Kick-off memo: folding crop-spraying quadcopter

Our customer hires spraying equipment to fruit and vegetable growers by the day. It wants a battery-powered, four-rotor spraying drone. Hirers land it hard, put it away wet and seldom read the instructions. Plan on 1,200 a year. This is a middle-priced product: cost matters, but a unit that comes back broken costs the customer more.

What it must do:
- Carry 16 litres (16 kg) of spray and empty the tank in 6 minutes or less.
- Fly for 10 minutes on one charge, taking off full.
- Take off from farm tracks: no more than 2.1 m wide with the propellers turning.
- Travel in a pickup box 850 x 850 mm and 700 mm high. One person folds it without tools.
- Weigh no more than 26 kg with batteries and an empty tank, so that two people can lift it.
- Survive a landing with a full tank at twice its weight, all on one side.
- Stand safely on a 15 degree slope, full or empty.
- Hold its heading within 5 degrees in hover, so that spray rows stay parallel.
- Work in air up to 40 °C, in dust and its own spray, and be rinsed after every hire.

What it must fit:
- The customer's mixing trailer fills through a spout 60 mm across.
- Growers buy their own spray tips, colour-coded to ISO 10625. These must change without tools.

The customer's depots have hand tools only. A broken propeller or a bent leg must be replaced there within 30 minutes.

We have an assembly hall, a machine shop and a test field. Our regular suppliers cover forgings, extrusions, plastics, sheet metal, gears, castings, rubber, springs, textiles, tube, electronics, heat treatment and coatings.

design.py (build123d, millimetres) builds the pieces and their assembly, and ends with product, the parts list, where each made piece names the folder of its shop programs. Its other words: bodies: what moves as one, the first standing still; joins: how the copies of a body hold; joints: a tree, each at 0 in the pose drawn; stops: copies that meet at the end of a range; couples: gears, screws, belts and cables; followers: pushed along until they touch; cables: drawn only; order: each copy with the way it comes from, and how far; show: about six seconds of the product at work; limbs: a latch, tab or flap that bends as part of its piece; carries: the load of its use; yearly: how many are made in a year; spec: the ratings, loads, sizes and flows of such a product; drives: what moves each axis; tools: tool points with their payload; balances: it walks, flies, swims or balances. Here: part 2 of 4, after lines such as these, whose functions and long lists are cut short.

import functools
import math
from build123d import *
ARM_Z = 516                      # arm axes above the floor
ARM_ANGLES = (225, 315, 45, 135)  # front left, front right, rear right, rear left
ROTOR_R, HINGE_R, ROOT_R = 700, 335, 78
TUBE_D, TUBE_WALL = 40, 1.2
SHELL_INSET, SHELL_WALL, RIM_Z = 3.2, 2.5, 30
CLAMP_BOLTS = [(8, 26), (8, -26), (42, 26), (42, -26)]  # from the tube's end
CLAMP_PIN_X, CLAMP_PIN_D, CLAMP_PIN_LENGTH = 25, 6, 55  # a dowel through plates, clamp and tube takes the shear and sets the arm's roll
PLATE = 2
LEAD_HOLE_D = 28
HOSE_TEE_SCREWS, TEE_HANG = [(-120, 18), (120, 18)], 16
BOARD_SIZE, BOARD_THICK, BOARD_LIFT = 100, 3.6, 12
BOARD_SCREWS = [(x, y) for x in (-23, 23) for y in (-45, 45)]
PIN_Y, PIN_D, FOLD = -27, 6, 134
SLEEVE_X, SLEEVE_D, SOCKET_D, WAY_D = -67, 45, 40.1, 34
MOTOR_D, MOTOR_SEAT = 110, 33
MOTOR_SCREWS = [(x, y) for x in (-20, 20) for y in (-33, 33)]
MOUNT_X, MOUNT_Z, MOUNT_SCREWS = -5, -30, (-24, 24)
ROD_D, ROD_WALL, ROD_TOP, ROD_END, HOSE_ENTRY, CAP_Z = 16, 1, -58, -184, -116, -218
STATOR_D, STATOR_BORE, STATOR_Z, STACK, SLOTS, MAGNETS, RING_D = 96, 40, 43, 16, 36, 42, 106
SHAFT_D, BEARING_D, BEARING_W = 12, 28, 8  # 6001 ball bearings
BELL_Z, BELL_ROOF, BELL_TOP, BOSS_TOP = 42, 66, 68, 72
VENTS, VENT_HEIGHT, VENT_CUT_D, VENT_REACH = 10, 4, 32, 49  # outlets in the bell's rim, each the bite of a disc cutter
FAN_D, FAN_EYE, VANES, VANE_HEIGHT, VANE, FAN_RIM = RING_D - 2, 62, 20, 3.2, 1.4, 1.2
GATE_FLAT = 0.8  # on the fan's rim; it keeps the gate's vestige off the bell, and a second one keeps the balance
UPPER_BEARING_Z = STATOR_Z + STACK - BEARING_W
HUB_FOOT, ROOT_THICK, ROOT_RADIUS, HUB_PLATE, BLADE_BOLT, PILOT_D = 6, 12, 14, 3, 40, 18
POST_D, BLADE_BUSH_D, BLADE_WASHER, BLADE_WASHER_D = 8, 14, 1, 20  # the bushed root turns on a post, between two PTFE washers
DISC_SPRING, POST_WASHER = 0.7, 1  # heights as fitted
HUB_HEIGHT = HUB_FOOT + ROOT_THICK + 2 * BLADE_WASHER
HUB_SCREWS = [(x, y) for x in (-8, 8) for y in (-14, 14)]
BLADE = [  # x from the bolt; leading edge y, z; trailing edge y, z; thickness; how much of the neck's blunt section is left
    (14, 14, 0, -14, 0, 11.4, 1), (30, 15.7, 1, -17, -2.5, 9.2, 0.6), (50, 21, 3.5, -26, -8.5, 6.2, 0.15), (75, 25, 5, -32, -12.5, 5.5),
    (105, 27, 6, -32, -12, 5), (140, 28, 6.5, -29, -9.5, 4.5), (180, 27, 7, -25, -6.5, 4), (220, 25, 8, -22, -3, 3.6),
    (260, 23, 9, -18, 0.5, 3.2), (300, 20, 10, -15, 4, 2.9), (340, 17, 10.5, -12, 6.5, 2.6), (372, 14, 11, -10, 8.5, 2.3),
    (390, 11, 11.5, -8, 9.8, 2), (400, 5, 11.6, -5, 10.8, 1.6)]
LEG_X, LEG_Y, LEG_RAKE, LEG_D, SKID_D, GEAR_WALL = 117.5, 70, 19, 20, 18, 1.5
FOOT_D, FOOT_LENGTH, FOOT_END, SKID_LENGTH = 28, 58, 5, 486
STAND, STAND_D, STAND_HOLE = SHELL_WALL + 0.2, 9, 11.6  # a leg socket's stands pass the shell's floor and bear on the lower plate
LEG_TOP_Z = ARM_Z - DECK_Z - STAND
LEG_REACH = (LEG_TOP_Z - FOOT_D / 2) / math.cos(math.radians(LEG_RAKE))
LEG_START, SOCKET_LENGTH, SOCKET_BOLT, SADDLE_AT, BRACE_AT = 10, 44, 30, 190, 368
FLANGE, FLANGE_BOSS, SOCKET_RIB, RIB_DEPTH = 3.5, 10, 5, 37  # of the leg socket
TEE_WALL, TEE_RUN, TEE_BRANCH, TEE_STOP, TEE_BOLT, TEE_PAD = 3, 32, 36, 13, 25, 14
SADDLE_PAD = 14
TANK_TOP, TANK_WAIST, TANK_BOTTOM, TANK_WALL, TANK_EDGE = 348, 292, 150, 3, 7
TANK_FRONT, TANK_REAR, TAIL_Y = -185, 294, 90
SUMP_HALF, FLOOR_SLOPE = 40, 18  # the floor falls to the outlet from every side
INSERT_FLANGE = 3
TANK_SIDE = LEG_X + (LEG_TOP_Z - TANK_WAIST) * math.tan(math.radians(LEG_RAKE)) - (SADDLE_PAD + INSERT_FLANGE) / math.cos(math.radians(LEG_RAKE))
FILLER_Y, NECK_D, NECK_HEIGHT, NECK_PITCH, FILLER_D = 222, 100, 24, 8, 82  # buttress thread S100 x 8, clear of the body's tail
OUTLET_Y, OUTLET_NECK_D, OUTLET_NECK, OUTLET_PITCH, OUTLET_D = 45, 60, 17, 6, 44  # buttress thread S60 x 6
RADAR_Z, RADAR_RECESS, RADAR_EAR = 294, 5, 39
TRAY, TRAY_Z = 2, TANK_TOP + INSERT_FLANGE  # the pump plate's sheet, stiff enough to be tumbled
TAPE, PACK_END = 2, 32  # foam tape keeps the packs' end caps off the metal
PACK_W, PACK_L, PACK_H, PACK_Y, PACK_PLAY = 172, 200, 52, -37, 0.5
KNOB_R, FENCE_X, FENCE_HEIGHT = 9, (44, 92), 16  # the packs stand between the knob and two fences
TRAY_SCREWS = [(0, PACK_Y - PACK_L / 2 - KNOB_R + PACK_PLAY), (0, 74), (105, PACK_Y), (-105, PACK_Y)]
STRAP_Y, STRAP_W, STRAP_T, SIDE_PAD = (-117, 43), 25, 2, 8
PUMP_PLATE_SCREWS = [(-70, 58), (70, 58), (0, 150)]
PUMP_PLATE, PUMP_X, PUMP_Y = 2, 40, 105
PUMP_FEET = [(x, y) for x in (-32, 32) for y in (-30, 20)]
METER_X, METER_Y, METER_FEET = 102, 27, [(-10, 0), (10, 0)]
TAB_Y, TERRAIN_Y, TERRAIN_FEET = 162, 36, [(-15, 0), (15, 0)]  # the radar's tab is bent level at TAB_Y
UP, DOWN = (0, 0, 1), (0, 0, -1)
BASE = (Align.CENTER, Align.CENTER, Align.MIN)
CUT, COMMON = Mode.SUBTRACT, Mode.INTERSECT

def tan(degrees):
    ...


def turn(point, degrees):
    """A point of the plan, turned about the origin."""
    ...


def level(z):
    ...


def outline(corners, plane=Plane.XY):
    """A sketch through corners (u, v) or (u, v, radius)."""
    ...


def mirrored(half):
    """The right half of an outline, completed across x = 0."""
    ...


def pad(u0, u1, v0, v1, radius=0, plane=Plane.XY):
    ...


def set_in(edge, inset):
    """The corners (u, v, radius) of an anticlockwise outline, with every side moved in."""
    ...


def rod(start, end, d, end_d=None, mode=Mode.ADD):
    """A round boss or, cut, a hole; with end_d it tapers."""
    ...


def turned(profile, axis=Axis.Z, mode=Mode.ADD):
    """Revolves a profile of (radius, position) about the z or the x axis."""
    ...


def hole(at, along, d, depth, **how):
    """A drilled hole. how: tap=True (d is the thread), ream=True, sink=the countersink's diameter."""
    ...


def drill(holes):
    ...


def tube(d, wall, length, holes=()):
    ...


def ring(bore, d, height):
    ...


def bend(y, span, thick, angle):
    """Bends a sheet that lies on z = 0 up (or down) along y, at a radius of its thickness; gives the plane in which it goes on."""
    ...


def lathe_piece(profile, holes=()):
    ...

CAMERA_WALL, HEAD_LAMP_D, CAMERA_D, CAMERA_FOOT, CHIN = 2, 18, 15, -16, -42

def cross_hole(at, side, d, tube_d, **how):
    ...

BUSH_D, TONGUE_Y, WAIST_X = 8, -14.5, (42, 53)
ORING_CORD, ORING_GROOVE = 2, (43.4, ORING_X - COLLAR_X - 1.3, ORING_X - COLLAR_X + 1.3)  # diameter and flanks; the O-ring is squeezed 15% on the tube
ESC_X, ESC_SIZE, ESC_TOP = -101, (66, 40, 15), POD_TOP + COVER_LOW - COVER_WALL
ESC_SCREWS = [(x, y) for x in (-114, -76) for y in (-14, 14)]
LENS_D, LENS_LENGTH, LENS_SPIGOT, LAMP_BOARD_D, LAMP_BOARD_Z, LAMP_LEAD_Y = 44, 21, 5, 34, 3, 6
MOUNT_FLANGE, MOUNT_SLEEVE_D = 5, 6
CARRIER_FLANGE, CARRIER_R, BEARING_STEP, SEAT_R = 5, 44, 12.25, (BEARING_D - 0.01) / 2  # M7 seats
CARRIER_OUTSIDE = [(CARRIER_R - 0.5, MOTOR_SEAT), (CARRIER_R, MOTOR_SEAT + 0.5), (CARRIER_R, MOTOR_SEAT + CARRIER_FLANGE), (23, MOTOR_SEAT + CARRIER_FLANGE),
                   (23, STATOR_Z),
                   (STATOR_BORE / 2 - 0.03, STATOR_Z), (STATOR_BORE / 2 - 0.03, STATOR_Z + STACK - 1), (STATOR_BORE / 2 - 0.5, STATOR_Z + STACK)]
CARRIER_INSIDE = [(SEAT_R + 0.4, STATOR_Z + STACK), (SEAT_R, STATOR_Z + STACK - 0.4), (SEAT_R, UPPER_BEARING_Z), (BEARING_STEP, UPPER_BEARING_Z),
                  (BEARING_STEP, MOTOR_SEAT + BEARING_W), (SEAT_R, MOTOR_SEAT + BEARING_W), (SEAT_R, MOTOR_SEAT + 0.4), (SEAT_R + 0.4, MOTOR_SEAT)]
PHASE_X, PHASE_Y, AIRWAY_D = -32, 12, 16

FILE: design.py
AIRWAYS = [(x, y) for x in (PHASE_X, -PHASE_X) for y in (-PHASE_Y, PHASE_Y)] + [(0, -33), (0, 33)]  # the phase leads come up through one
CARRIER_HOLES = [hole((x, y, MOTOR_SEAT), UP, 4, CARRIER_FLANGE + 2, tap=True) for x, y in MOTOR_SCREWS] + [
    hole((x, y, MOTOR_SEAT), UP, AIRWAY_D, CARRIER_FLANGE + 0.5) for x, y in AIRWAYS]


def make_stator_carrier():
    return lathe_piece(CARRIER_OUTSIDE + CARRIER_INSIDE, CARRIER_HOLES)


BELL_OUTSIDE = [(MOTOR_D / 2 - 0.3, BELL_Z), (MOTOR_D / 2, BELL_Z + 0.3), (MOTOR_D / 2, BELL_TOP - 2), (MOTOR_D / 2 - 2, BELL_TOP), (25, BELL_TOP), (22, BOSS_TOP)]
BELL_INSIDE = [(SHAFT_D / 2 + 0.3, BOSS_TOP), (SHAFT_D / 2, BOSS_TOP - 0.3), (SHAFT_D / 2, BELL_ROOF), (FAN_D / 2, BELL_ROOF), (FAN_D / 2, STATOR_Z + STACK),
               (RING_D / 2, STATOR_Z + STACK), (RING_D / 2, BELL_Z + 0.3), (RING_D / 2 + 0.3, BELL_Z)]
BELL_HOLES = [hole((x, y, BOSS_TOP), DOWN, 4, BOSS_TOP - BELL_ROOF + 2, tap=True) for x, y in HUB_SCREWS]

VENT_FOOT, VENT_CENTRE = BELL_ROOF - FAN_RIM - VENT_HEIGHT, VENT_REACH + VENT_CUT_D / 2


def make_motor_bell():
    with BuildPart() as bell:
        turned(BELL_OUTSIDE + BELL_INSIDE)
        with Locations((0, 0, VENT_FOOT)), PolarLocations(VENT_CENTRE, VENTS):
            Cylinder(VENT_CUT_D / 2, VENT_HEIGHT, align=BASE, mode=CUT)
        drill(BELL_HOLES)
    return bell.part


def make_motor_fan():
    """Radial vanes under the bell's roof (z = 0), for either hand: they draw air up through the stator and throw it out at the rim."""
    r = FAN_D / 2 - 0.1
    with BuildPart() as fan:
        turned([(r - 6, 0), (r, 0), (r, -FAN_RIM), (r - 6, -FAN_RIM)])
        with PolarLocations(0, VANES):
            add(extrude(pad(FAN_EYE / 2, r - 0.2, -VANE / 2, VANE / 2), amount=-VANE_HEIGHT, taper=1, mode=Mode.PRIVATE))
        extrude(pad(GATE_FLAT - r, r - GATE_FLAT, -FAN_D, FAN_D), amount=-VANE_HEIGHT, taper=1, mode=COMMON)
    return fan.part


SHAFT_END, SHAFT_HEAD, SHAFT_PRESS = MOTOR_SEAT + 0.3, 4, 0.03
SHAFT_PROFILE = [(0, SHAFT_END), (SHAFT_D / 2 - 0.5, SHAFT_END), (SHAFT_D / 2, SHAFT_END + 0.5), (SHAFT_D / 2, BELL_ROOF - 1.5),
                 ((SHAFT_D + SHAFT_PRESS) / 2, BELL_ROOF - 1),
                 ((SHAFT_D + SHAFT_PRESS) / 2, BOSS_TOP), (PILOT_D / 2 - 0.03, BOSS_TOP), (PILOT_D / 2 - 0.03, BOSS_TOP + SHAFT_HEAD - 0.5),
                 (PILOT_D / 2 - 0.5, BOSS_TOP + SHAFT_HEAD),
                 (0, BOSS_TOP + SHAFT_HEAD)]
SHAFT_HOLES = [hole((0, 0, SHAFT_END), UP, 5, 10, tap=True)]


def make_motor_shaft():
    """Its head carries the thrust from the bell and pilots the propeller hub."""
    return lathe_piece(SHAFT_PROFILE, SHAFT_HOLES)


RACE_D, SPACER_BORE, RETAINER, RETAINER_BORE = 16.5, 12.1, 2, 5.2
BEARING_SPACER, BELL_SPACER = UPPER_BEARING_Z - MOTOR_SEAT - BEARING_W, BELL_ROOF - STATOR_Z - STACK


def make_bearing_spacer():
    return ring(SPACER_BORE, RACE_D, BEARING_SPACER)


def make_bell_spacer():
    return ring(SPACER_BORE, RACE_D, BELL_SPACER)


def make_retainer():
    return ring(RETAINER_BORE, RACE_D, RETAINER)


# ---------------------------------------------------------------- propeller
HUB_OUTLINE = (16, 11)
HUB_HOLES = [hole((0, y, HUB_FOOT), DOWN, POST_D, HUB_FOOT + 1, ream=True) for y in (-BLADE_BOLT, BLADE_BOLT)] + [
    hole((x, y, HUB_HEIGHT), DOWN, 4.2, HUB_HEIGHT + 1) for x, y in HUB_SCREWS]
HUB_PLATE_HOLES = [hole((0, y, HUB_PLATE), DOWN, POST_D, HUB_PLATE + 1, ream=True) for y in (-BLADE_BOLT, BLADE_BOLT)] + [
    hole((x, y, HUB_PLATE), DOWN, 4.5, HUB_PLATE + 1, sink=9) for x, y in HUB_SCREWS]
HUB_SLOTS = [((0, 0), 16), ((0, -26), 12), ((0, 26), 12)]  # middle and length, 7 wide


def hub_plan(half, end):
    reach = BLADE_BOLT + end
    return outline(mirrored([(end, -reach, end - 0.5), (half, -20, 30), (half, 20, 30), (end, reach, end - 0.5)]))


def hub_block():
    """Its corners stop the blades at a right angle."""
    with BuildSketch() as block:
        RectangleRounded(28, 2 * (BLADE_BOLT - ROOT_RADIUS), 1)
        with Locations((0, -BLADE_BOLT), (0, BLADE_BOLT)):
            Circle(ROOT_RADIUS + 1.5, mode=CUT)
    return block.sketch


def make_propeller_hub():
    with BuildPart() as hub:
        extrude(hub_plan(*HUB_OUTLINE), amount=HUB_FOOT)
        extrude(hub_block(), amount=HUB_HEIGHT)
        Cylinder(PILOT_D / 2, HUB_HEIGHT, align=BASE, mode=CUT)
        drill(HUB_HOLES)
    return hub.part


def make_hub_plate():
    with BuildPart() as plate:
        with BuildSketch():
            add(hub_plan(14, 10))
            for middle, length in HUB_SLOTS:
                with Locations(middle):
                    SlotOverall(length, 7, rotation=90, mode=CUT)
        extrude(amount=HUB_PLATE)
        drill(HUB_PLATE_HOLES)
    return plate.part


POST_LENGTH, POST_HEAD, POST_PRESS, POST_PLAY = HUB_HEIGHT + HUB_PLATE + DISC_SPRING, (11, 1.5), 0.03, 0.03
POST_PROFILE = [(0, POST_LENGTH), (POST_D / 2 - 0.4, POST_LENGTH), ((POST_D - POST_PLAY) / 2, POST_LENGTH - 0.4), ((POST_D - POST_PLAY) / 2, HUB_FOOT + 0.5),
                ((POST_D + POST_PRESS) / 2, HUB_FOOT), ((POST_D + POST_PRESS) / 2, 0), (POST_HEAD[0] / 2, 0), (POST_HEAD[0] / 2, -POST_HEAD[1]), (0, -POST_HEAD[1])]
POST_HOLES = [hole((0, 0, POST_LENGTH), DOWN, 5, 8.5, tap=True)]


def make_blade_post():
    """Pressed into the hub from below. The screw seats on its end, and a disc spring presses the plate onto the blade's root."""
    return lathe_piece(POST_PROFILE, POST_HOLES)


AEROFOIL = [(0, 0, 0), (0.03, 0.4, 0.5), (0.12, 0.8, 0.88), (0.3, 1, 1), (0.55, 0.84, 0.99), (0.8, 0.46, 0.88), (0.95, 0.12, 0.42),
            (1, 0, 0)]  # along the chord; the share of the thickness there, in the blade and in its neck
BLADE_EDGE, NECK_EDGE = 0.9, 2.5
FLUTE_W = 2.1  # flutes under the neck
FLUTES = [(10.2, 3.5, 1.6, 2), (3.4, 8.5, 2.1, 4.5), (-3.2, 8.5, 2.1, 6.5), (-9.4, 4.5, 1.9, 8.5)]  # y; x and z where its floor starts; its slope


def blade_section(x, lead_y, lead_z, trail_y, trail_z, thick, blunt=0):
    camber = 0.045 * (lead_y - trail_y) * min(max(x - BLADE[0][0], 0) / 50, 1)
    edge = BLADE_EDGE + blunt * (NECK_EDGE - BLADE_EDGE)
    skins = []
    for side in (1, -1):
        skins.append([Vector(x, lead_y + (trail_y - lead_y) * c,
                             lead_z + (trail_z - lead_z) * c + 4 * camber * c * (1 - c) + side * (edge + (share + blunt * (neck - share)) * (thick - edge)) / 2)
                      for c, share, neck in AEROFOIL])
    upper, lower = skins
    steps = [math.sqrt(c) for c, *_ in AEROFOIL]
    return Face(Wire([Edge.make_spline(upper, parameters=steps), Edge.make_line(upper[-1], lower[-1]), Edge.make_spline(lower, parameters=steps),
                      Edge.make_line(lower[0], upper[0])]))


def flute(y, x, z, slope):
    """It cores the neck along the blade's pull, and runs out in the underside."""
    with BuildPart() as core:
        extrude(pad(x, 85, y - FLUTE_W / 2 - 0.3, y + FLUTE_W / 2 + 0.3, FLUTE_W / 2, level(-12)), amount=z + 13, taper=1.5)
        split(bisect_by=Plane((x, y, z), z_dir=(tan(slope), 0, 1)), keep=Keep.BOTTOM)
    return core.part


@functools.cache
def blade_form():
    """The eye runs out into the neck, and that into the aerofoil, without a step."""
    half, seat, eye = ROOT_THICK / 2, BLADE_WASHER_D / 2, ROOT_RADIUS - 1.3
    with BuildPart() as blade:
        loft([blade_section(*row) for row in BLADE])
        loft([blade_section(-7, 10, 0, -10, 0, 9, 1), blade_section(5, *BLADE[0][1:]), blade_section(*BLADE[0])], ruled=True)
        turned([(0, -half), (seat, -half), (eye - 0.3, 2 - half), (eye, -1.3), (eye, 1.3), (eye - 0.3, half - 2), (seat, half), (0, half)])
    return blade.part


@functools.cache
def make_blade_ccw():
    with BuildPart() as blade:
        add(blade_form())
        Cylinder(BLADE_BUSH_D / 2 - 0.02, ROOT_THICK, mode=CUT)
        add([flute(*row) for row in FLUTES], mode=CUT)
    return blade.part


def make_blade_cw():
    with BuildPart() as blade:
        add(mirror(make_blade_ccw(), Plane.XZ, mode=Mode.PRIVATE))
    return blade.part


# ---------------------------------------------------------------- landing gear
LEG_FRAME = Pos(LEG_X, -LEG_Y, LEG_TOP_Z) * Rot(0, -LEG_RAKE, 0)  # the front right leg: z up along it, x outward
SOCKET_FRAME = LEG_FRAME.inverse() * Pos(0, 0, LEG_TOP_Z) * Rot(0, 0, ARM_ANGLES[1]) * Pos(ROOT_R, 0, 0)  # the arm's clamp, seen from that leg
SOCKET_PAD = 14
SOCKET_FLANGE = [(-1, -29, 2), (5, -35, 2), (50, -35, 8), (65, 29, 2), (51, 44, 2), (-1, 34, 8)]  # it runs into the socket; the flat corner takes the gate
LEG_SOCKET_HOLES = [hole((SOCKET_FRAME * Pos(x, y, STAND)).position, Plane(SOCKET_FRAME).z_dir * -1, 4, STAND + FLANGE_BOSS + 1.5, tap=True) for x, y in CLAMP_BOLTS] + [
    hole((0, -SOCKET_PAD, -SOCKET_BOLT), (0, 1, 0), 4.2, 2 * SOCKET_PAD + 1)]


def socket_rib(bolt):
    """From the socket to a bolt's boss, deepest where the landing's moment is greatest."""
    end = (SOCKET_FRAME * Pos(*bolt, 1 - FLANGE_BOSS)).position
    reach, half = Vector(end.X, end.Y).length, SOCKET_RIB / 2
    with BuildPart() as rib:
        extrude(pad(0, reach, -half, half, 0, level(end.Z + FLANGE_BOSS)), amount=-RIB_DEPTH - end.Z - FLANGE_BOSS, taper=1)
        extrude(outline([(LEG_D / 2, -RIB_DEPTH), (reach - 5, end.Z), (reach, end.Z), (reach, -SOCKET_LENGTH), (LEG_D / 2, -SOCKET_LENGTH)], Plane.XZ),
                amount=SOCKET_RIB, both=True, mode=CUT)
    return Rot(0, 0, math.degrees(math.atan2(end.Y, end.X))) * rib.part


@functools.cache
def leg_socket_casting():
    """It leaves the die along the leg, so what stands square to the flange tapers by more than the rake."""
    seat, slope = Plane(SOCKET_FRAME), 2 * tan(LEG_RAKE + 2)
    under = Plane(seat.origin + Vector(0, 0, -FLANGE / seat.z_dir.Z), seat.x_dir, seat.z_dir)
    on_seat = lambda x, y, z: seat.from_local_coords((x, y, z))
    with BuildPart() as socket:
        rod((0, 0, 6), (0, 0, -SOCKET_LENGTH), 28.4, 26.6)
        loft([pad(-5, 5, -SOCKET_PAD - 0.45, SOCKET_PAD + 0.45, 1, level(3)), pad(-4.3, 4.3, -SOCKET_PAD + 0.15, SOCKET_PAD - 0.15, 1, level(-SOCKET_BOLT - 6))],
             ruled=True)
        add([socket_rib(bolt) for bolt in CLAMP_BOLTS if bolt != max(CLAMP_BOLTS)])
        split(bisect_by=seat, keep=Keep.BOTTOM)
        loft([outline(SOCKET_FLANGE, seat), outline(set_in(SOCKET_FLANGE, 0.05), under)], ruled=True)
        for x, y in CLAMP_BOLTS:
            rod(on_seat(x, y, 0), on_seat(x, y, STAND), STAND_D + slope * STAND, STAND_D)
            rod(on_seat(x, y, -FLANGE), on_seat(x, y, -FLANGE_BOSS), STAND_D + slope * (FLANGE_BOSS - FLANGE), STAND_D)
        for x, y in CLAMP_BOLTS:  # cored leads for the drill
            for z, way in ((STAND - 1.5, -1), (1.5 - FLANGE_BOSS, 1)):
                rod(on_seat(x, y, z) - (0, 0, 2.2 * way), on_seat(x, y, z) + (0, 0, 0.8 * way), 2.1, 1.9, CUT)
        turned([(0, -SOCKET_LENGTH), (LEG_D / 2 - 0.3, -SOCKET_LENGTH), (LEG_D / 2 - 1, -LEG_START - 0.5), (7, -LEG_START - 0.5), (6.5, 6), (0, 6)], mode=CUT)
    return socket.part


def make_leg_socket_a():
    with BuildPart() as socket:
        add(leg_socket_casting())
        rod((0, 0, -SOCKET_LENGTH), (0, 0, -LEG_START), LEG_D + 0.1, mode=CUT)
        drill(LEG_SOCKET_HOLES)
    return socket.part


def make_leg_socket_b():
    with BuildPart() as socket:
        add(mirror(make_leg_socket_a(), Plane.XZ, mode=Mode.PRIVATE))
    return socket.part


LEG_LENGTH, BRACE_LENGTH = LEG_REACH - TEE_STOP - LEG_START, 2 * (LEG_Y - TEE_STOP)
LEG_HOLES = [cross_hole(LEG_REACH - TEE_STOP - at, side, d, LEG_D) for at, side, d in (
    (SOCKET_BOLT, (0, 1), 4.2), (SADDLE_AT, (1, 0), 5.2), (BRACE_AT, (1, 0), 3.2), (LEG_REACH - TEE_BOLT, (1, 0), 3.2))]
SKID_HOLES = [cross_hole(SKID_LENGTH / 2 + y, (1, 0), 3.2, SKID_D) for y in (-LEG_Y, LEG_Y)]
BRACE_HOLES = [cross_hole(at, (1, 0), 3.2, SKID_D) for at in (TEE_BOLT - TEE_STOP, BRACE_LENGTH - TEE_BOLT + TEE_STOP)]


def make_leg():
    return tube(LEG_D, GEAR_WALL, LEG_LENGTH, LEG_HOLES)


def make_skid():
    return tube(SKID_D, GEAR_WALL, SKID_LENGTH, SKID_HOLES)


def make_brace():
    return tube(SKID_D, GEAR_WALL, BRACE_LENGTH, BRACE_HOLES)


def sleeve(d, half):
    """Profile of a socket round a tube of diameter d, with a bead at each mouth."""
    r = d / 2 + TEE_WALL
    return [(0, -half), (r + 0.8, -half), (r + 0.8, 2 - half), (r, 2.8 - half), (r, half - 2.8), (r + 0.8, half - 2), (r + 0.8, half), (0, half)]


def bore(d, half):
    return [(0, -half), (d / 2 + 0.32, -half), (d / 2 + 0.12, 0), (d / 2 + 0.32, half), (0, half)]


def branch_bore(d):
    """A shoulder stops the tube; below it the branch opens into the run."""
    return [(0, 0), (d / 2 - 1.8, 0), (d / 2 - 1.5, TEE_STOP), (d / 2 + 0.12, TEE_STOP), (d / 2 + 0.37, TEE_BRANCH), (0, TEE_BRANCH)]


def tee(run_d, branch_d):
    """The run lies along x, the branch along z, the screws along y."""
    with BuildPart() as piece:
        turned(sleeve(run_d, TEE_RUN / 2), Axis.X)
        turned([(0, 0), (run_d / 2 + TEE_WALL - 1, 0), (branch_d / 2 + TEE_WALL - 0.3, TEE_STOP),
                (branch_d / 2 + TEE_WALL - 0.3, TEE_BRANCH - 2.8)] + sleeve(branch_d, TEE_BRANCH)[-3:])
        for z in (0, TEE_BOLT):
            for side in (-1, 1):
                rod((0, 0, z), (0, side * TEE_PAD, z), 9, 8)
        turned(bore(run_d, TEE_RUN / 2), Axis.X, CUT)
        turned(branch_bore(branch_d), mode=CUT)
        for z in (0, TEE_BOLT):
            rod((0, -TEE_PAD, z), (0, TEE_PAD, z), 3.3, mode=CUT)
    return piece.part


def make_skid_tee():
    return tee(SKID_D, LEG_D)


def make_brace_tee():
    return tee(LEG_D, SKID_D)


def make_tank_saddle():
    """A sleeve on the leg, along x; one bolt passes through it and the leg into the tank."""
    with BuildPart() as saddle:
        turned(sleeve(LEG_D, TEE_RUN / 2), Axis.X)
        for side in (-1, 1):
            rod((0, 0, 0), (0, side * SADDLE_PAD, 0), 15, 13)
        turned(bore(LEG_D, TEE_RUN / 2), Axis.X, CUT)
        rod((0, -SADDLE_PAD, 0), (0, SADDLE_PAD, 0), 5.3, mode=CUT)
    return saddle.part


def make_skid_foot():
    r = FOOT_D / 2
    ribs = [p for z in (8, 22) for p in ((r, z), (r - 0.8, z + 0.8), (r - 0.8, z + 1.7), (r, z + 2.5))]
    return lathe_piece([(0, -FOOT_END), (r, -FOOT_END, 7), *ribs, (r, 34, 20), (SKID_D / 2 + 1.5, FOOT_LENGTH - FOOT_END),
                        (SKID_D / 2 - 0.5, FOOT_LENGTH - FOOT_END), (SKID_D / 2 - 0.5, 0), (0, 0)])


# ---------------------------------------------------------------- tank
TANK_FACES = [  # a point on the face, its outward heading in the plan, and how far it looks up; each has its mirror image
    ((0, 0, TANK_TOP), 0, 90), ((0, 0, TANK_BOTTOM), 0, -90),
    ((0, TANK_FRONT, TANK_WAIST), -90, 2), ((146, TANK_FRONT, TANK_WAIST), -37, 17), ((TANK_SIDE, 0, TANK_WAIST), 0, LEG_RAKE),
    ((TANK_SIDE, TAIL_Y, TANK_WAIST), 31, 17), ((0, TANK_REAR, TANK_WAIST), 90, 8),
    ((0, TANK_FRONT, TANK_WAIST), -90, -2), ((146, TANK_FRONT, TANK_WAIST), -37, -22), ((TANK_SIDE, 0, TANK_WAIST), 0, -2),
    ((TANK_SIDE, TAIL_Y, TANK_WAIST), 31, -16), ((0, TANK_REAR, TANK_WAIST), 90, -28),
    ((0, TANK_FRONT + 1, 245), -90, -14), ((0, OUTLET_Y - SUMP_HALF, TANK_BOTTOM), -90, -67), ((88, 0, 168), 0, -46),
    ((SUMP_HALF, 0, TANK_BOTTOM), 0, FLOOR_SLOPE - 90), ((0, OUTLET_Y + SUMP_HALF, TANK_BOTTOM), 90, FLOOR_SLOPE - 90)]
ROOF, SUMP = Pos(0, FILLER_Y, TANK_TOP), Pos(0, OUTLET_Y, TANK_BOTTOM) * Rot(180, 0, 0)
SLOPE = Pos(0, OUTLET_Y + SUMP_HALF, TANK_BOTTOM) * Rot(FLOOR_SLOPE, 0, 0)
RADAR_Y = TANK_FRONT + RADAR_RECESS


def radar_recess(wall):
    with BuildPart() as recess:
        floor = mirrored([(64, 200, 0), (39, 333, 0)])
        loft([outline([c[:2] for c in set_in(floor, -depth * tan(25))], Plane.XZ.offset(2 + depth - RADAR_Y)) for depth in (0, 14)], ruled=True)
        offset(amount=2 + wall, kind=Kind.ARC)
    return recess.part


def tank_neck(d, height, wall):
    """Moulded with the tank, thread and all; its end is cut open, which leaves a lip for the gasket."""
    r = d / 2
    return lathe_piece([(0, -6), (r + 3.5, -6), (r + 3.5, -wall), (r - wall, -wall, 3 + wall), (r - wall, height - wall, max(2 - wall, 0.3)), (0, height - wall)])


@functools.cache
def tank_form(wall=0):
    """The tank as a solid; with wall, the room inside."""
    with BuildPart() as form:
        Box(800, 800, 800)
        for (x, y, z), heading, rise in TANK_FACES:
            way = Vector(1, 0, 0).rotate(Axis.Y, -rise).rotate(Axis.Z, heading)
            for side in (1, -1) if abs(way.X) > 0.01 else (1,):
                split(bisect_by=Plane((side * x, y, z), z_dir=(side * way.X, way.Y, way.Z)).offset(-TANK_EDGE), keep=Keep.BOTTOM)
        offset(amount=TANK_EDGE - wall, kind=Kind.ARC)
        add(radar_recess(wall), mode=CUT)
        add([ROOF * tank_neck(NECK_D, NECK_HEIGHT, wall), SUMP * tank_neck(OUTLET_NECK_D, OUTLET_NECK, wall)])
    return form.part


def leg_place(front, right):
    return Rot(0, 0, 0 if right else 180) * Pos(0, 0 if front == right else 2 * LEG_Y, 0) * LEG_FRAME


LEGS = [leg_place(*corner) for corner in ((True, False), (True, True), (False, True), (False, False))]
INSERT_D, INSERT_FLANGE_D = 10, 16
SIDE_INSERTS = [leg * Pos(-SADDLE_PAD - INSERT_FLANGE, 0, -SADDLE_AT) * Rot(0, 90, 0) for leg in LEGS]
TRAY_INSERTS = [Pos(x, y, TANK_TOP) for x, y in TRAY_SCREWS]
PUMP_INSERTS = [SLOPE * Pos(x, y, 0) * Rot(180, 0, 0) for x, y in PUMP_PLATE_SCREWS]
RADAR_INSERTS = [Pos(x, RADAR_Y, RADAR_Z) * Rot(90, 0, 0) for x in (-RADAR_EAR, RADAR_EAR)]
INSERTS = SIDE_INSERTS + TRAY_INSERTS + PUMP_INSERTS + RADAR_INSERTS
TANK_HOLES = [hole(p.position, -Plane(p).z_dir, INSERT_D, 5) for p in INSERTS]
FILLER, DRAIN = ROOF * Pos(0, 0, NECK_HEIGHT), Pos(0, OUTLET_Y, TANK_BOTTOM - OUTLET_NECK)  # the two lips


def make_tank():
    with BuildPart() as tank:
        add(tank_form())
        add(tank_form(TANK_WALL), mode=CUT)
        for lip, d in ((FILLER, FILLER_D), (DRAIN, OUTLET_D)):
            with Locations(lip):
                Cylinder(d / 2, 4 * TANK_WALL, mode=CUT)
        drill(TANK_HOLES)
    return tank.part


CAP_WALL, CAP_SKIRT, CAP_GASKET, THREAD_RUN_OUT = 3, 21, 2, 4
CAP_BORE = NECK_D + 2  # over the thread's root: room for what the two mouldings scatter
GASKET_BORE, GASKET_D, GASKET, VENT_D, VENT_Z = FILLER_D + 6, CAP_BORE + 1, 3, 4, CAP_WALL + 5


def make_filler_cap():
    """Its thread comes off an unscrewing core; the vent valve sits in the middle. z = 0 is the underside of its roof."""
    r = CAP_BORE / 2
    with BuildPart() as cap:
        turned([(r + 0.8, -CAP_SKIRT), (r + 3.6, -CAP_SKIRT), (r + 3.1, CAP_WALL, 3), (13, CAP_WALL), (12, VENT_Z, 2), (VENT_D / 2, VENT_Z),
                (VENT_D / 2, VENT_Z - CAP_WALL), (9.2, VENT_Z - CAP_WALL), (10, 0), (r, 0), (r + 0.2, 1 - CAP_SKIRT)])
        with PolarLocations(0, 12):
            add(extrude(pad(r + 2, r + 7, -1.5, 1.5, 0.8, level(-CAP_SKIRT)), amount=CAP_SKIRT, taper=1, mode=Mode.PRIVATE))
    return cap.part


def make_cap_gasket():
    """Closed-cell foam, so that a hand can squeeze it by a third."""
    return ring(GASKET_BORE, GASKET_D, GASKET)


TRAY_HALF = PACK_W / 2 + STRAP_T + SIDE_PAD
TRAY_SLOTS = [((side * 46, y), 64, side * 30) for side in (-1, 1) for y in range(-103, 30, 22)]  # middle, length, angle
TRAY_SLOT_W = 9


FENCE_Y = PACK_Y + PACK_L / 2 + TAPE - TRAY  # where the bends start
FENCES = [FENCE_X, (-FENCE_X[1], -FENCE_X[0])]


def tray_plan():
    """The flat part, with its slots and screw holes; a relief stands beside each fence."""
    front, relief = PACK_Y - PACK_L / 2 - 2, FENCE_X[0] - 3
    with BuildSketch() as plan:
        add(outline(mirrored([(24, front - 18, 6), (38, front, 6), (TRAY_HALF, front, 6), (TRAY_HALF, PACK_Y - 26, 6), (114, PACK_Y - 10, 6), (114, PACK_Y + 10, 6),
                              (TRAY_HALF, PACK_Y + 26, 6), (TRAY_HALF, FENCE_Y - 3, 1), (FENCE_X[1], FENCE_Y - 3, 1), (FENCE_X[1], FENCE_Y), (FENCE_X[0], FENCE_Y),
                              (FENCE_X[0], FENCE_Y - 3, 1), (relief, FENCE_Y - 3, 1), (relief, FENCE_Y + 3, 2), (24, FENCE_Y + 20, 6)])))
        for middle, length, angle in TRAY_SLOTS:
            with Locations(middle):
                SlotOverall(length, TRAY_SLOT_W, rotation=angle, mode=CUT)
        with Locations(*TRAY_SCREWS):
            Circle(2.75, mode=CUT)
    return plan.sketch


def fence(span):
    return outline([(span[0], 0), (span[1], 0), (span[1], FENCE_HEIGHT - TRAY, 4), (span[0], FENCE_HEIGHT - TRAY, 4)])


SIDE_PAD_CORNERS = [(x * PACK_L / 2, y, 6) for x, y in ((-1, -TAPE), (1, -TAPE), (1, 2 * PACK_H), (-1, 2 * PACK_H))]


def make_side_pad():
    """Foam between the straps and the packs' sides."""
    with BuildPart() as piece:
        extrude(outline(SIDE_PAD_CORNERS), amount=SIDE_PAD)
    return piece.part

def make_battery_tray():
    with BuildPart() as tray:
        extrude(tray_plan(), amount=TRAY)
        for span in FENCES:
            extrude(bend(FENCE_Y, span, TRAY, 90) * fence(span), amount=TRAY)
    return tray.part


PUMP_SCREWS = [(side * PUMP_X + x, PUMP_Y + y) for side in (-1, 1) for x, y in PUMP_FEET]
METER_SCREWS = [(side * METER_X + x, METER_Y + y) for side in (-1, 1) for x, y in METER_FEET]
TERRAIN_SCREWS, TAB_HALF = [(x, TERRAIN_Y + y) for x, y in TERRAIN_FEET], 22
PUMP_PLATE_HALF = [(METER_X + 17, METER_Y - 10, 5), (METER_X + 17, METER_Y + 10, 5), (82, METER_Y + 18, 8), (82, PUMP_Y + 30, 6), (TAB_HALF, TAB_Y - 8, 6), (TAB_HALF, TAB_Y)]
PUMP_PLATE_WINDOWS = [(METER_Y + 21, 112, 36), (PUMP_Y - 5, 128, 32)]  # middle, width, length


def pump_plate_plan():
    with BuildSketch() as plan:
        add(outline(mirrored(PUMP_PLATE_HALF)))
        for y, width, length in PUMP_PLATE_WINDOWS:
            with Locations((0, y)):
                RectangleRounded(width, length, 6, mode=CUT)
        for places, d in ((PUMP_PLATE_SCREWS, 5.5), (PUMP_SCREWS + METER_SCREWS, 4.5)):
            with Locations(*places):
                Circle(d / 2, mode=CUT)
    return plan.sketch


def radar_tab():
    with BuildSketch() as tab:
        add(outline(mirrored([(TAB_HALF, 0), (TAB_HALF, TERRAIN_Y + 8, 5)])))
        with Locations(*TERRAIN_SCREWS):
            Circle(2.25, mode=CUT)
    return tab.sketch


def make_pump_plate():
    with BuildPart() as plate:
        extrude(pump_plate_plan(), amount=PUMP_PLATE)
        extrude(bend(TAB_Y, (-TAB_HALF, TAB_HALF), PUMP_PLATE, -FLOOR_SLOPE) * radar_tab(), amount=PUMP_PLATE)
    return plate.part


# ---------------------------------------------------------------- circuit boards, bare
BOARD_CORNER = 4
ARM_PLUG_R, ARM_PLUG_PITCH, ARM_PLUG_MOUTH, ARM_PLUG_AXIS = 32, 10.9, 56, 5  # XT90 sockets lie on the board, along the arms' lines
ARM_PLUG_TAIL = 19  # a mated plug stands out so far with its solder cups; with the 11 that enter, it needs 30 before the mouth
MAIN_PADS, TERMINAL_HOLE = [(39, 10), (39, -10)], 8.7  # minus, plus, so that the board's field opposes the feeds'; M6 solder nuts for the battery leads' lugs
PUMP_PLUGS, SENSE_PLUG = [(-44, -13), (-44, 0)], (-44, 13)  # XT30 at the battery's voltage
RAIL_PLUGS = {"radio": (-8, -45), "hub": (8, 45)}  # JST XH, both at 12 V


def make_power_board():
    with BuildPart() as board:
        with BuildSketch():
            RectangleRounded(BOARD_SIZE, BOARD_SIZE, BOARD_CORNER)
            with Locations(*BOARD_SCREWS):
                Circle(1.6, mode=CUT)
            with Locations(*MAIN_PADS):
                Circle(TERMINAL_HOLE / 2, mode=CUT)
        extrude(amount=BOARD_THICK)
    return board.part


def make_lamp_board():
    with BuildPart() as board:
        Cylinder(LAMP_BOARD_D / 2, 1.6, align=BASE)
    return board.part


# ---------------------------------------------------------------- bought parts
def screw(name):
    """ISO 4762, 7380 and 10642 socket screws, and tapping screws, by their standard names."""
    kind, size = name.split()
    d, length = (float(v) for v in size.lstrip("M").split("x"))
    r, cap = d / 2, {3: 2.75, 4: 3.5, 5: 4.25, 6: 5}.get(d)
    head = {"ISO4762": lambda: [(r, 0), (cap, 0), (cap, 0.9 * d), (0.9 * cap, d), (0, d)],
            "ISO7380": lambda: [(r, 0), (0.95 * d, 0), (0.95 * d, 0.08 * d), (0.86 * d, 0.22 * d), (0.39 * d, 0.55 * d), (0, 0.55 * d)],
            "ISO10642": lambda: [(r, -0.62 * d), (1.12 * d, 0), (0, 0)],
            "TAPPING": lambda: [(r, 0), (0.95 * d, 0), (0.95 * d, 0.48 * d), (0.62 * d, 0.83 * d), (0, 0.83 * d)]}[kind]()
    tip = [(0.1 * d, -length), (r, 0.8 * d - length)] if kind == "TAPPING" else [(0.78 * r, -length), (r, 0.12 * d - length)]
    with BuildPart() as piece:
        turned([(0, -length), *tip, *head])
        with BuildSketch(level(head[-1][1])):
            RegularPolygon((0.39 if kind == "ISO4762" else 0.3) * d, 6, major_radius=False)
        extrude(amount=-(0.55 if kind == "ISO4762" else 0.35) * d, mode=CUT)
    return piece.part


def locknut(d):
    flats, body, height = {3: (5.5, 2.4, 4), 4: (7, 3.2, 5), 5: (8, 4.7, 6.2)}[d]
    with BuildPart() as nut:
        with BuildSketch():
            RegularPolygon(flats / 2, 6, major_radius=False)
        extrude(amount=body)
        rod((0, 0, body), (0, 0, height), 0.94 * flats, 0.8 * flats)
        Cylinder(d / 2, height, align=BASE, mode=CUT)
    return nut.part


RIVET_GRIP = 4.9


def make_rivet():  # a blind rivet, set from outside; drawn solid
    return lathe_piece([(0, -RIVET_GRIP - 1.8), (1.6, -RIVET_GRIP - 1.3), (2.6, -RIVET_GRIP), (1.5, -RIVET_GRIP), (1.5, 0), (2.6, 0), (1.6, 1.3), (0, 1.8)])


DOWEL_LENGTH = 6


def make_dowel(d, length):
    return lathe_piece([(0, 0), (0.4 * d, 0), (d / 2, 0.1 * d), (d / 2, length - 0.1 * d), (0.4 * d, length), (0, length)])


def make_collar_o_ring():
    with BuildPart() as o_ring:
        Torus((TUBE_D + ORING_CORD) / 2, ORING_CORD / 2)
    return o_ring.part


def make_hinge_bush():
    return lathe_piece([(PIN_D / 2 + 0.01, -7), (BUSH_D / 2 - 0.3, -7), (BUSH_D / 2, -6.5), (BUSH_D / 2, 0), (6, 0), (6, 1), (PIN_D / 2 + 0.01, 1)])


HINGE_PIN = dict(d=PIN_D, shoulder=50, size=5, tail=9.5, head=(10, 4.5))  # ISO 7379


def shoulder_screw(d, shoulder, size, tail, head):
    r, top, end = head[0] / 2, head[1], -shoulder - tail
    with BuildPart() as bolt:
        turned([(0, end), (size / 2 - 0.5, end), (size / 2, end + 0.5), (size / 2, -shoulder), (d / 2 - 0.015, -shoulder), (d / 2 - 0.015, 0),
                (r, 0), (r, top - 0.6), (r - 0.6, top), (0, top)])
        with BuildSketch(level(top)):
            RegularPolygon(d / 4, 6, major_radius=False)
        extrude(amount=-0.6 * top, mode=CUT)
    return bolt.part


def make_disc_spring():
    """EN 16983, series B, pressed to its working height."""
    bore, r, thick = POST_D / 2 + 0.1, POST_D, 0.6
    return lathe_piece([(bore, DISC_SPRING - thick), (r, 0), (r, thick), (bore, DISC_SPRING)])


SLEEVE_LENGTH, SLEEVE_FLANGE, WASHER = 4.5, 0.8, 0.8


def make_mount_sleeve():
    """The screw tightens on it, and squeezes the rubber by a tenth."""
    r = MOUNT_SLEEVE_D / 2
    return lathe_piece([(2.1, 0), (r, 0), (r, SLEEVE_LENGTH), (5, SLEEVE_LENGTH), (5, SLEEVE_LENGTH + SLEEVE_FLANGE), (2.1, SLEEVE_LENGTH + SLEEVE_FLANGE)])


MAIN_D, FEED_D, PHASE_D = 10, 5.5, 4.5  # silicone wire over its insulation: 4, 10 and 12 AWG
BUNG_X = CLAMP_PIN_X + 5  # from the tube's end: behind the clamp's pin, so that the arm's plug draws back into the tube
BUNG_LEADS = [(-7, -8, FEED_D), (-7, 0, FEED_D), (6, 11, 2)]  # across, up, diameter; both feeds pass the clamp's pin on one side


def make_tube_bung():
    """Grips the leads, and keeps out of the body what runs in at the hinge. It stretches over their bullet plugs."""
    r = TUBE_D / 2 - TUBE_WALL + 0.5
    with BuildPart() as bung:
        turned([(0, 0), (r, 0), (r, 7), (r - 1, 8), (r - 3, 8), (r - 3, 3), (0, 3)])
        for x, y, d in BUNG_LEADS:
            rod((x, y, 0), (x, y, 3), d, mode=CUT)
    return bung.part


def make_vent_valve():
    """z = 0 is the top of the cap."""
    r = VENT_D / 2 + 0.25
    return lathe_piece([(0, -9), (0.6, -9), (r - 0.3, -CAP_WALL - 1.5), (r + 0.6, -CAP_WALL), (r, -CAP_WALL), (r, 0), (5.5, 0), (r, 1.4), (0, 1.4)])


def hex_spacer(height, stud=0):
    with BuildPart() as spacer:
        with BuildSketch():
            RegularPolygon(2.75, 6, major_radius=False)
        extrude(amount=height)
        if stud:
            rod((0, 0, 0), (0, 0, -stud), 3)
        rod((0, 0, height), (0, 0, 2 if stud else 0), 3, mode=CUT)
    return spacer.part


LUG_PALM, LUG_BARREL, LUG_WASHER = 3, (13, 27), 1.6


def make_cable_lug():
    """Crimped on its lead; x runs along the barrel."""
    axis = MAIN_D / 2 + 1
    with BuildPart() as lug:
        extrude(outline([(-7, -7, 6.9), (LUG_BARREL[0] + 1, -7), (LUG_BARREL[0] + 1, 7), (-7, 7, 6.9)]), amount=LUG_PALM)
        rod((LUG_BARREL[0], 0, axis), (LUG_BARREL[1], 0, axis), MAIN_D + 1)
        rod((LUG_BARREL[0] + 2, 0, axis), (LUG_BARREL[1], 0, axis), MAIN_D - 2, mode=CUT)
        rod((0, 0, 0), (0, 0, LUG_PALM), 6.4, mode=CUT)
    return lug.part


NUT_PILOT_D, NUT_PILOT, NUT_BODY = TERMINAL_HOLE - 0.1, 3, 4


def make_terminal_nut():
    return lathe_piece([(3, -NUT_PILOT), (NUT_PILOT_D / 2, -NUT_PILOT), (NUT_PILOT_D / 2, 0), (5.5, 0), (5.5, NUT_BODY), (3, NUT_BODY)])


def make_grommet():
    r, wall = LEAD_HOLE_D / 2, PLATE + SHELL_WALL
    return lathe_piece([(r - 2, -1.5), (r + 2, -1.5), (r + 2, 0), (r, 0), (r, wall), (r + 2, wall), (r + 2, wall + 1.5), (r - 2, wall + 1.5)])


YOKE_R, TOOTH_W, COIL_END = 33, 2.8, 3


def make_stator_core():
    with BuildPart() as core:
        with BuildSketch(level(STATOR_Z)):
            Circle(YOKE_R)
            Circle(YOKE_R - 3.5, mode=CUT)
            Circle(STATOR_BORE / 2 + 3)
            with PolarLocations(26.5, 6):
                Rectangle(9, 4)
            with PolarLocations(0, SLOTS):
                add(outline([(YOKE_R - 1, -TOOTH_W / 2), (46, -TOOTH_W / 2), (STATOR_D / 2 - 0.1, -3.3), (STATOR_D / 2 - 0.1, 3.3), (46, TOOTH_W / 2),
                             (YOKE_R - 1, TOOTH_W / 2)]))
            Circle(STATOR_BORE / 2, mode=CUT)
        extrude(amount=STACK)
    return core.part


def make_stator_winding():
    with BuildPart() as coil:
        extrude(outline([(YOKE_R + 0.5, -2.6), (45.5, -3.6), (45.5, 3.6), (YOKE_R + 0.5, 2.6)], level(STATOR_Z - COIL_END)), amount=STACK + 2 * COIL_END)
        extrude(pad(YOKE_R, 46, -TOOTH_W / 2, TOOTH_W / 2, 0, level(STATOR_Z)), amount=STACK, mode=CUT)
    with BuildPart() as winding:
        with PolarLocations(0, SLOTS):
            add(coil.part)
        turned([(YOKE_R - 2, STATOR_Z - COIL_END + 0.4), (YOKE_R + 2, STATOR_Z - COIL_END + 0.4), (YOKE_R + 2, STATOR_Z - 0.4), (YOKE_R - 2, STATOR_Z - 0.4)])
    return winding.part


def make_magnet_ring():
    with BuildPart() as rotor:
        with BuildSketch(level(STATOR_Z)):
            Circle(RING_D / 2 - 0.03)
            Circle(RING_D / 2 - 2, mode=CUT)
            with PolarLocations(STATOR_D / 2 + 0.5 + 1.5, MAGNETS):
                Rectangle(3, 6)
        extrude(amount=STACK)
    return rotor.part


ESC_THREAD, FEED_Y, SIGNAL_Y, FEED_Z, PHASE_Z, BULLET_DEPTH = 6, 4.5, 13, 33, 29.7, 4


def make_speed_controller():
    """Its upper face is the power stage's aluminium plate. The feed and signal leads plug into one end, under the capacitors."""
    length, width, height = ESC_SIZE
    start = ESC_X - length / 2
    with BuildPart() as esc:
        extrude(pad(start, start + length, -width / 2, width / 2, 3, level(ESC_TOP)), amount=-height)
        rod((start + 1, -15, ESC_TOP + 0.3), (start + 1, 15, ESC_TOP + 0.3), 11)
        for y, d in ((-FEED_Y, 7), (FEED_Y, 7), (SIGNAL_Y, 4)):
            rod((start, y, FEED_Z), (start + BULLET_DEPTH, y, FEED_Z), d, mode=CUT)
        for x, y in ESC_SCREWS:
            rod((x, y, ESC_TOP), (x, y, ESC_TOP - ESC_THREAD), 3, mode=CUT)
    return esc.part


def make_camera():
    with BuildPart() as camera:
        Box(20, 20, 8, align=(Align.CENTER, Align.CENTER, Align.MAX))
        turned([(0, 0), (CAMERA_D / 2 - 0.05, 0), (CAMERA_D / 2 - 0.05, 5), (5.5, 5.6), (5, 4.6), (0, 5.8)])
    return camera.part


def make_head_lamp():
    return lathe_piece([(0, -7), (10, -7), (10, 0), (HEAD_LAMP_D / 2 - 0.05, 0), (HEAD_LAMP_D / 2 - 0.05, 2.6), (5, 3.6, 12), (0, 3.8)])


VALVE_Z, PORT_TOP, PORT_FLOOR = -198, ROD_END + 16, ROD_END + 2


def make_nozzle_body():
    """Push-in port for the hose inside the rod, diaphragm anti-drip valve on the side, bayonet spigot below."""
    with BuildPart() as body:
        turned([(ROD_D / 2 + 0.05, ROD_END + 11), (11, ROD_END + 11), (11, ROD_END + 1), (9.5, ROD_END), (9.5, VALVE_Z + 5), (11, VALVE_Z + 4),
                (11, VALVE_Z - 4), (9.5, VALVE_Z - 5),
                (9, CAP_Z - 10), (2, CAP_Z - 10), (2, PORT_FLOOR), (3, PORT_FLOOR), (3, PORT_TOP), (6, PORT_TOP), (6, ROD_END), (ROD_D / 2 + 0.05, ROD_END)])
        for y in (-16, 9):
            extrude(pad(-3, 3, y, y + 7, 2, level(ROD_END + 6)), amount=4)
        for x0, x1, d in ((-6, -16, 17), (-16, -31, 26), (-31, -39, 17)):
            rod((x0, 0, VALVE_Z), (x1, 0, VALVE_Z), d)
        for k in range(8):
            y, z = turn((13, 0), 45 * k)
            rod((-17, y, VALVE_Z + z), (-30, y, VALVE_Z + z), 3)
    return body.part


CLIP_HOSE = 6  # from the clip's seat to the hose's axis
HINGE_CLIP_X, POD_CLIP_X = -52, -62


def make_hose_clip():
    """Its saddle sticks under a round arm; z = 0 is the saddle's lowest line."""
    with BuildPart() as clip:
        extrude(pad(-6, 6, -2, 1, 0.5, Plane.YZ), amount=5, both=True)
        rod((-3, 0, -CLIP_HOSE), (3, 0, -CLIP_HOSE), 9.4)
        rod((-3, 0, -CLIP_HOSE), (3, 0, -CLIP_HOSE), 6.2, mode=CUT)
        extrude(pad(-3, 3, -2, 2, 0, level(-CLIP_HOSE)), amount=-6, mode=CUT)
        rod((-5, 0, SLEEVE_D / 2), (5, 0, SLEEVE_D / 2), SLEEVE_D, mode=CUT)
    return clip.part


def cable_bush(d, bore, length):
    return lathe_piece([(bore / 2, -length), (d / 2, -length), (d / 2, 0), (d / 2 + 1, 0), (d / 2 + 1, 1), (bore / 2, 1)])


def make_nozzle_cap():
    with BuildPart() as cap:
        turned([(9.3, CAP_Z), (12.5, CAP_Z), (12.5, CAP_Z - 11, 3), (9, CAP_Z - 19), (5, CAP_Z - 19), (5, CAP_Z - 10), (9.05, CAP_Z - 10)])
        for side in (-1, 1):
            extrude(outline([(side * 10, CAP_Z - 1), (side * 15, CAP_Z - 1), (side * 13, CAP_Z - 21), (side * 9, CAP_Z - 18)], Plane.YZ), amount=1, both=True)
    return cap.part


def make_nozzle_tip():
    with BuildPart() as tip:
        turned([(0.6, CAP_Z - 22), (4.95, CAP_Z - 22, 2), (4.95, CAP_Z - 10), (2, CAP_Z - 10), (2, CAP_Z - 19)])
        extrude(outline([(-0.9, CAP_Z - 22), (0.9, CAP_Z - 22), (0, CAP_Z - 20)], Plane.XZ), amount=6, both=True, mode=CUT)
    return tip.part


INSERT_THREAD = 14


def make_tank_insert():
    """A closed boss, spin-welded into the wall, so that the screw stays dry."""
    r, flange = INSERT_D / 2, INSERT_FLANGE_D / 2
    return lathe_piece([(0, -13), (r - 0.5, -13), (r, -12), (r, 0), (flange, 0), (flange, INSERT_FLANGE), (2.5, INSERT_FLANGE),
                        (2.5, INSERT_FLANGE - INSERT_THREAD), (0, INSERT_FLANGE - INSERT_THREAD)])


def make_battery_knob():
    with BuildPart() as knob:
        turned([(0, -12), (2, -12), (2.5, -11.5), (2.5, 0), (5, 0), (5, 6), (KNOB_R, 7), (KNOB_R, 13, 1.5), (0, 13)])
        with Locations((0, 0, 6)), PolarLocations(10.5, 8):
            Cylinder(2.5, 8, align=BASE, mode=CUT)
    return knob.part


def make_battery_pack():
    with BuildPart() as pack:
        extrude(pad(1 - PACK_L / 2, PACK_L / 2 - 1, 0.5, PACK_H - 0.5, 5, Plane.YZ), amount=PACK_W / 2 - 1, both=True)
        for x in (-PACK_W / 2, PACK_W / 2 - PACK_END):
            extrude(pad(-PACK_L / 2, PACK_L / 2, 0, PACK_H, 5, Plane.YZ.offset(x)), amount=PACK_END)
    return pack.part


def make_tray_tape():
    """Along the tray and up a fence, in the packs' frame."""
    end, top = PACK_L / 2, FENCE_HEIGHT - TAPE
    with BuildPart() as tape:
        extrude(outline([(-end, -TAPE), (end + TAPE, -TAPE, TRAY), (end + TAPE, top), (end, top), (end, 0), (-end, 0)], Plane.YZ), amount=PACK_END / 2, both=True)
    return tape.part


def loop(width, height, breadth, radius=0.5):
    """A closed strap round a rectangle."""
    with BuildPart() as strap:
        with BuildSketch():
            RectangleRounded(width + 2 * STRAP_T, height + 2 * STRAP_T, radius + STRAP_T)
            RectangleRounded(width, height, radius, mode=CUT)
        extrude(amount=breadth / 2, both=True)
    return strap.part


def make_strap_tab():
    with BuildPart() as tab:
        extrude(pad(0, 43, -13, 13, 2), amount=3)
    return tab.part


PLUG_SIZE, PLUG_AT, CONTACT_D, CONTACT_X = (32, 16, 62), 88, 10, (-7.5, 7.5)


def make_power_plug():  # plug and socket, mated, as one piece
    width, thick, length = PLUG_SIZE
    with BuildPart() as plug:
        extrude(pad(-width / 2, width / 2, -thick / 2, thick / 2, 4), amount=length / 2, both=True)
        extrude(pad(-width / 2 - 1, width / 2 + 1, -thick / 2 - 1, thick / 2 - 1, 4, level(12)), amount=8)
        for x in CONTACT_X:
            rod((x, 0, -length / 2 - 4), (x, 0, length / 2 + 4), CONTACT_D + 3)
            rod((x, 0, -length / 2 - 4), (x, 0, length / 2 + 4), CONTACT_D, mode=CUT)
    return plug.part


def make_plug_contact():
    """A mated pin and socket, with a solder cup at each end."""
    r, half = CONTACT_D / 2, PLUG_SIZE[2] / 2
    return lathe_piece([(0, 8 - half), (r - 1, 8 - half), (r - 1, -half), (r, -half), (r, half), (r - 1, half), (r - 1, half - 8), (0, half - 8)])


def make_plug_strap():
    """Round the plug and the leg behind it."""
    width, thick, _ = PLUG_SIZE
    r, leg = LEG_D / 2, (thick + LEG_D) / 2
    with BuildPart() as strap:
        for grow, mode in ((STRAP_T, Mode.ADD), (0, CUT)):
            half = [(width / 2 + grow, -thick / 2 - grow, 4 + grow), (width / 2 + grow, thick / 2), (r + grow, leg - 2), (r + grow, leg + r + grow, r + grow - 0.01)]
            extrude(outline(mirrored(half)), amount=10, both=True, mode=mode)
    return strap.part


RADAR_DEPTH, RADAR_EAR_T = 22, 3


def make_obstacle_radar():
    with BuildPart() as radar:
        extrude(outline(mirrored([(26, -36, 4), (34, -4, 6), (31, 24, 6), (20, 35, 5)]), level(1)), amount=RADAR_DEPTH - 1)
        chamfer(radar.faces().sort_by(Axis.Z)[-1].edges(), 2)
        extrude(outline(mirrored([(28, -18), (RADAR_EAR + 9, 0, 6), (28, 18)]), level(INSERT_FLANGE)), amount=RADAR_EAR_T)
        for x, y in mirrored([(28, -27), (28, 28)]):
            rod((x, y, 6), (x, y, 18), 6)
        rod((0, 33, 13), (0, 48, 13), 10)
        for x in (-RADAR_EAR, RADAR_EAR):
            rod((x, 0, 0), (x, 0, INSERT_FLANGE), INSERT_FLANGE_D + 1, mode=CUT)
            rod((x, 0, 0), (x, 0, INSERT_FLANGE + RADAR_EAR_T), 5.4, mode=CUT)
            rod((x, 0, INSERT_FLANGE + RADAR_EAR_T), (x, 0, RADAR_DEPTH), 10.4, mode=CUT)
    return radar.part


OUTLET_SEAL, OUTLET_FLANGE, BARB_X, BARB_Y, BARB_Z = 1.6, 3, 6, 20, -14  # from the lip
FLANGE_Z = -OUTLET_SEAL - OUTLET_FLANGE


def windows(radius, z, height, width, count):
    """Openings in a strainer's cage. The gauze over them is not drawn."""
    with Locations((0, 0, z)), PolarLocations(radius, count):
        Box(16, width, height, align=BASE, mode=CUT)


def make_tank_outlet():
    """A strainer that stands in the sump, and a port for each pump under it. It comes out to be rinsed, and that drains the tank."""
    flange, cage = OUTLET_NECK_D / 2 - 3.5, OUTLET_D / 2 - 2
    with BuildPart() as outlet:
        turned([(0, BARB_Z - 6.5), (14, BARB_Z - 6.5, 3), (14, FLANGE_Z), (flange, FLANGE_Z), (flange, -OUTLET_SEAL), (cage, -OUTLET_SEAL), (cage - 1, 45, 2), (0, 45)])
        for x in (-BARB_X, BARB_X):
            rod((x, 0, BARB_Z), (x, BARB_Y, BARB_Z), 11)
        for x in (-BARB_X, BARB_X):
            rod((x, 0, BARB_Z), (x, BARB_Y, BARB_Z), 8, mode=CUT)
        turned([(0, BARB_Z - 4.5), (11.5, BARB_Z - 4.5), (11.5, -OUTLET_SEAL), (cage - 2, 0), (cage - 3, 43), (0, 43)], mode=CUT)
        for z in (1, 22):
            windows(cage, z, 18, 14, 6)
    return outlet.part


def make_outlet_nut():
    r, foot = OUTLET_NECK_D / 2, FLANGE_Z - 3
    with BuildPart() as nut:
        turned([(24, foot), (r + 3.5, foot, 2), (r + 3.5, OUTLET_NECK - THREAD_RUN_OUT), (r, OUTLET_NECK - THREAD_RUN_OUT), (r, FLANGE_Z), (24, FLANGE_Z)])
        with Locations((0, 0, foot + 2)), PolarLocations(r + 4, 12):
            Box(3, 3, 16, align=BASE)
    return nut.part


def make_filler_basket():
    """It hangs on the lip, inside the cap's gasket."""
    r, depth = FILLER_D / 2 - 0.4, 50
    with BuildPart() as basket:
        turned([(0, -depth), (r - 4, -depth), (r, 0), (r + 3, 0), (r + 3, 1.5), (r - 1.5, 1.5), (r - 5.4, 1.5 - depth), (0, 1.5 - depth)])
        windows(r - 2, 4 - depth, depth - 12, 22, 8)
    return basket.part


PUMP_AXIS, PUMP_HEAD, PUMP_BELL, PUMP_PORT, UNIT_THREAD = -28, -58, 35, 13, 7
METER_AXIS, METER_PORT = -22, 29


def tapped(places):
    for x, y in places:
        rod((x, y, 0), (x, y, -UNIT_THREAD), 4, mode=CUT)


def make_pump():
    """123 x 76 x 52 with its rotor. The left one has its head turned half round, so that both draw at the inner port."""
    with BuildPart() as pump:
        extrude(pad(-38, 38, -36, 26, 4), amount=-9)
        extrude(pad(-25, 25, PUMP_AXIS - 24, PUMP_AXIS + 24, 12, Plane.XZ.offset(20)), amount=-PUMP_HEAD - 34)
        rod((0, -20, PUMP_AXIS), (0, PUMP_BELL - 1, PUMP_AXIS), 46)
        for x in (-PUMP_PORT, PUMP_PORT):
            rod((x, PUMP_HEAD + 14, PUMP_AXIS), (x, PUMP_HEAD, PUMP_AXIS), 12)
        rod((0, 0, PUMP_AXIS), (0, PUMP_BELL, PUMP_AXIS), 8.1, mode=CUT)
        tapped(PUMP_FEET)
    return pump.part


def make_pump_rotor():
    with BuildPart() as rotor:
        turned([(0, -PUMP_BELL + 0.1), (4, -PUMP_BELL + 0.1), (4, 0), (21, 0), (21, 30, 3), (0, 30)])
        with Locations((0, 0, 27)), PolarLocations(13, 6):
            Cylinder(3.5, 3, align=BASE, mode=CUT)
    return rotor.part


def make_flow_meter():
    with BuildPart() as meter:
        extrude(pad(-17, 17, -17, 17, 6), amount=-28)
        rod((-METER_PORT, 0, METER_AXIS), (METER_PORT, 0, METER_AXIS), 10)
        tapped(METER_FEET)
    return meter.part


def make_terrain_radar():
    with BuildPart() as radar:
        extrude(pad(-22, 22, -24, 24, 6), amount=-14, taper=5)
        tapped(TERRAIN_FEET)
    return radar.part


def make_hose_tee():
    with BuildPart() as fitting:
        rod((0, -16, 0), (0, 16, 0), 11)
        rod((0, 0, 0), (0, 0, -16), 11)
        rod((0, 0, 0), (0, 0, TEE_HANG), 8)
        rod((0, 0, TEE_HANG), (0, 0, 6), 2.3, mode=CUT)
        rod((0, -16, 0), (0, 16, 0), 6, mode=CUT)
        rod((0, 0, 0), (0, 0, -16), 6, mode=CUT)
    return fitting.part


MODULES = {  # on the upper plate, round the hatch: place, size, and sockets in each end
    "Flight controller": ((0, 78), (72, 46, 20), 7), "Power module": ((82, 0), (28, 44, 12), 2), "Bus hub": ((-82, 0), (34, 56, 12), 4),
    "Radio": ((0, -72), (52, 30, 14), 2)}
ANTENNA_Y, SOCKET_PITCH, SOCKET_DEPTH = 136, 6, 3  # the compass stands at the deck's tail, furthest from the power leads


def module(name):
    _, (length, width, height), sockets = MODULES[name]
    with BuildPart() as unit:
        extrude(pad(-length / 2, length / 2, -width / 2, width / 2, 3), amount=height)
        chamfer(unit.faces().sort_by(Axis.Z)[-1].edges(), 1)
        with Locations((0, 0, height / 2)), GridLocations(length, SOCKET_PITCH, 2, sockets):
            Box(2 * SOCKET_DEPTH, 4.5, 4, mode=CUT)
    return unit.part


def make_antenna():
    return lathe_piece([(0, 0), (21, 0), (21, 12, 4), (0, 15)])


# ---------------------------------------------------------------- where the pieces stand
FLIP = Rot(180, 0, 0)
BODY = Pos(0, 0, ARM_Z)
ARMS = [BODY * Rot(0, 0, angle) for angle in ARM_ANGLES]
HINGES = [arm * Pos(HINGE_R, 0, 0) for arm in ARMS]
PODS = [arm * Pos(ROTOR_R, 0, 0) for arm in ARMS]
DROPS = [pod * Pos(MOUNT_X, 0, 0) for pod in PODS]
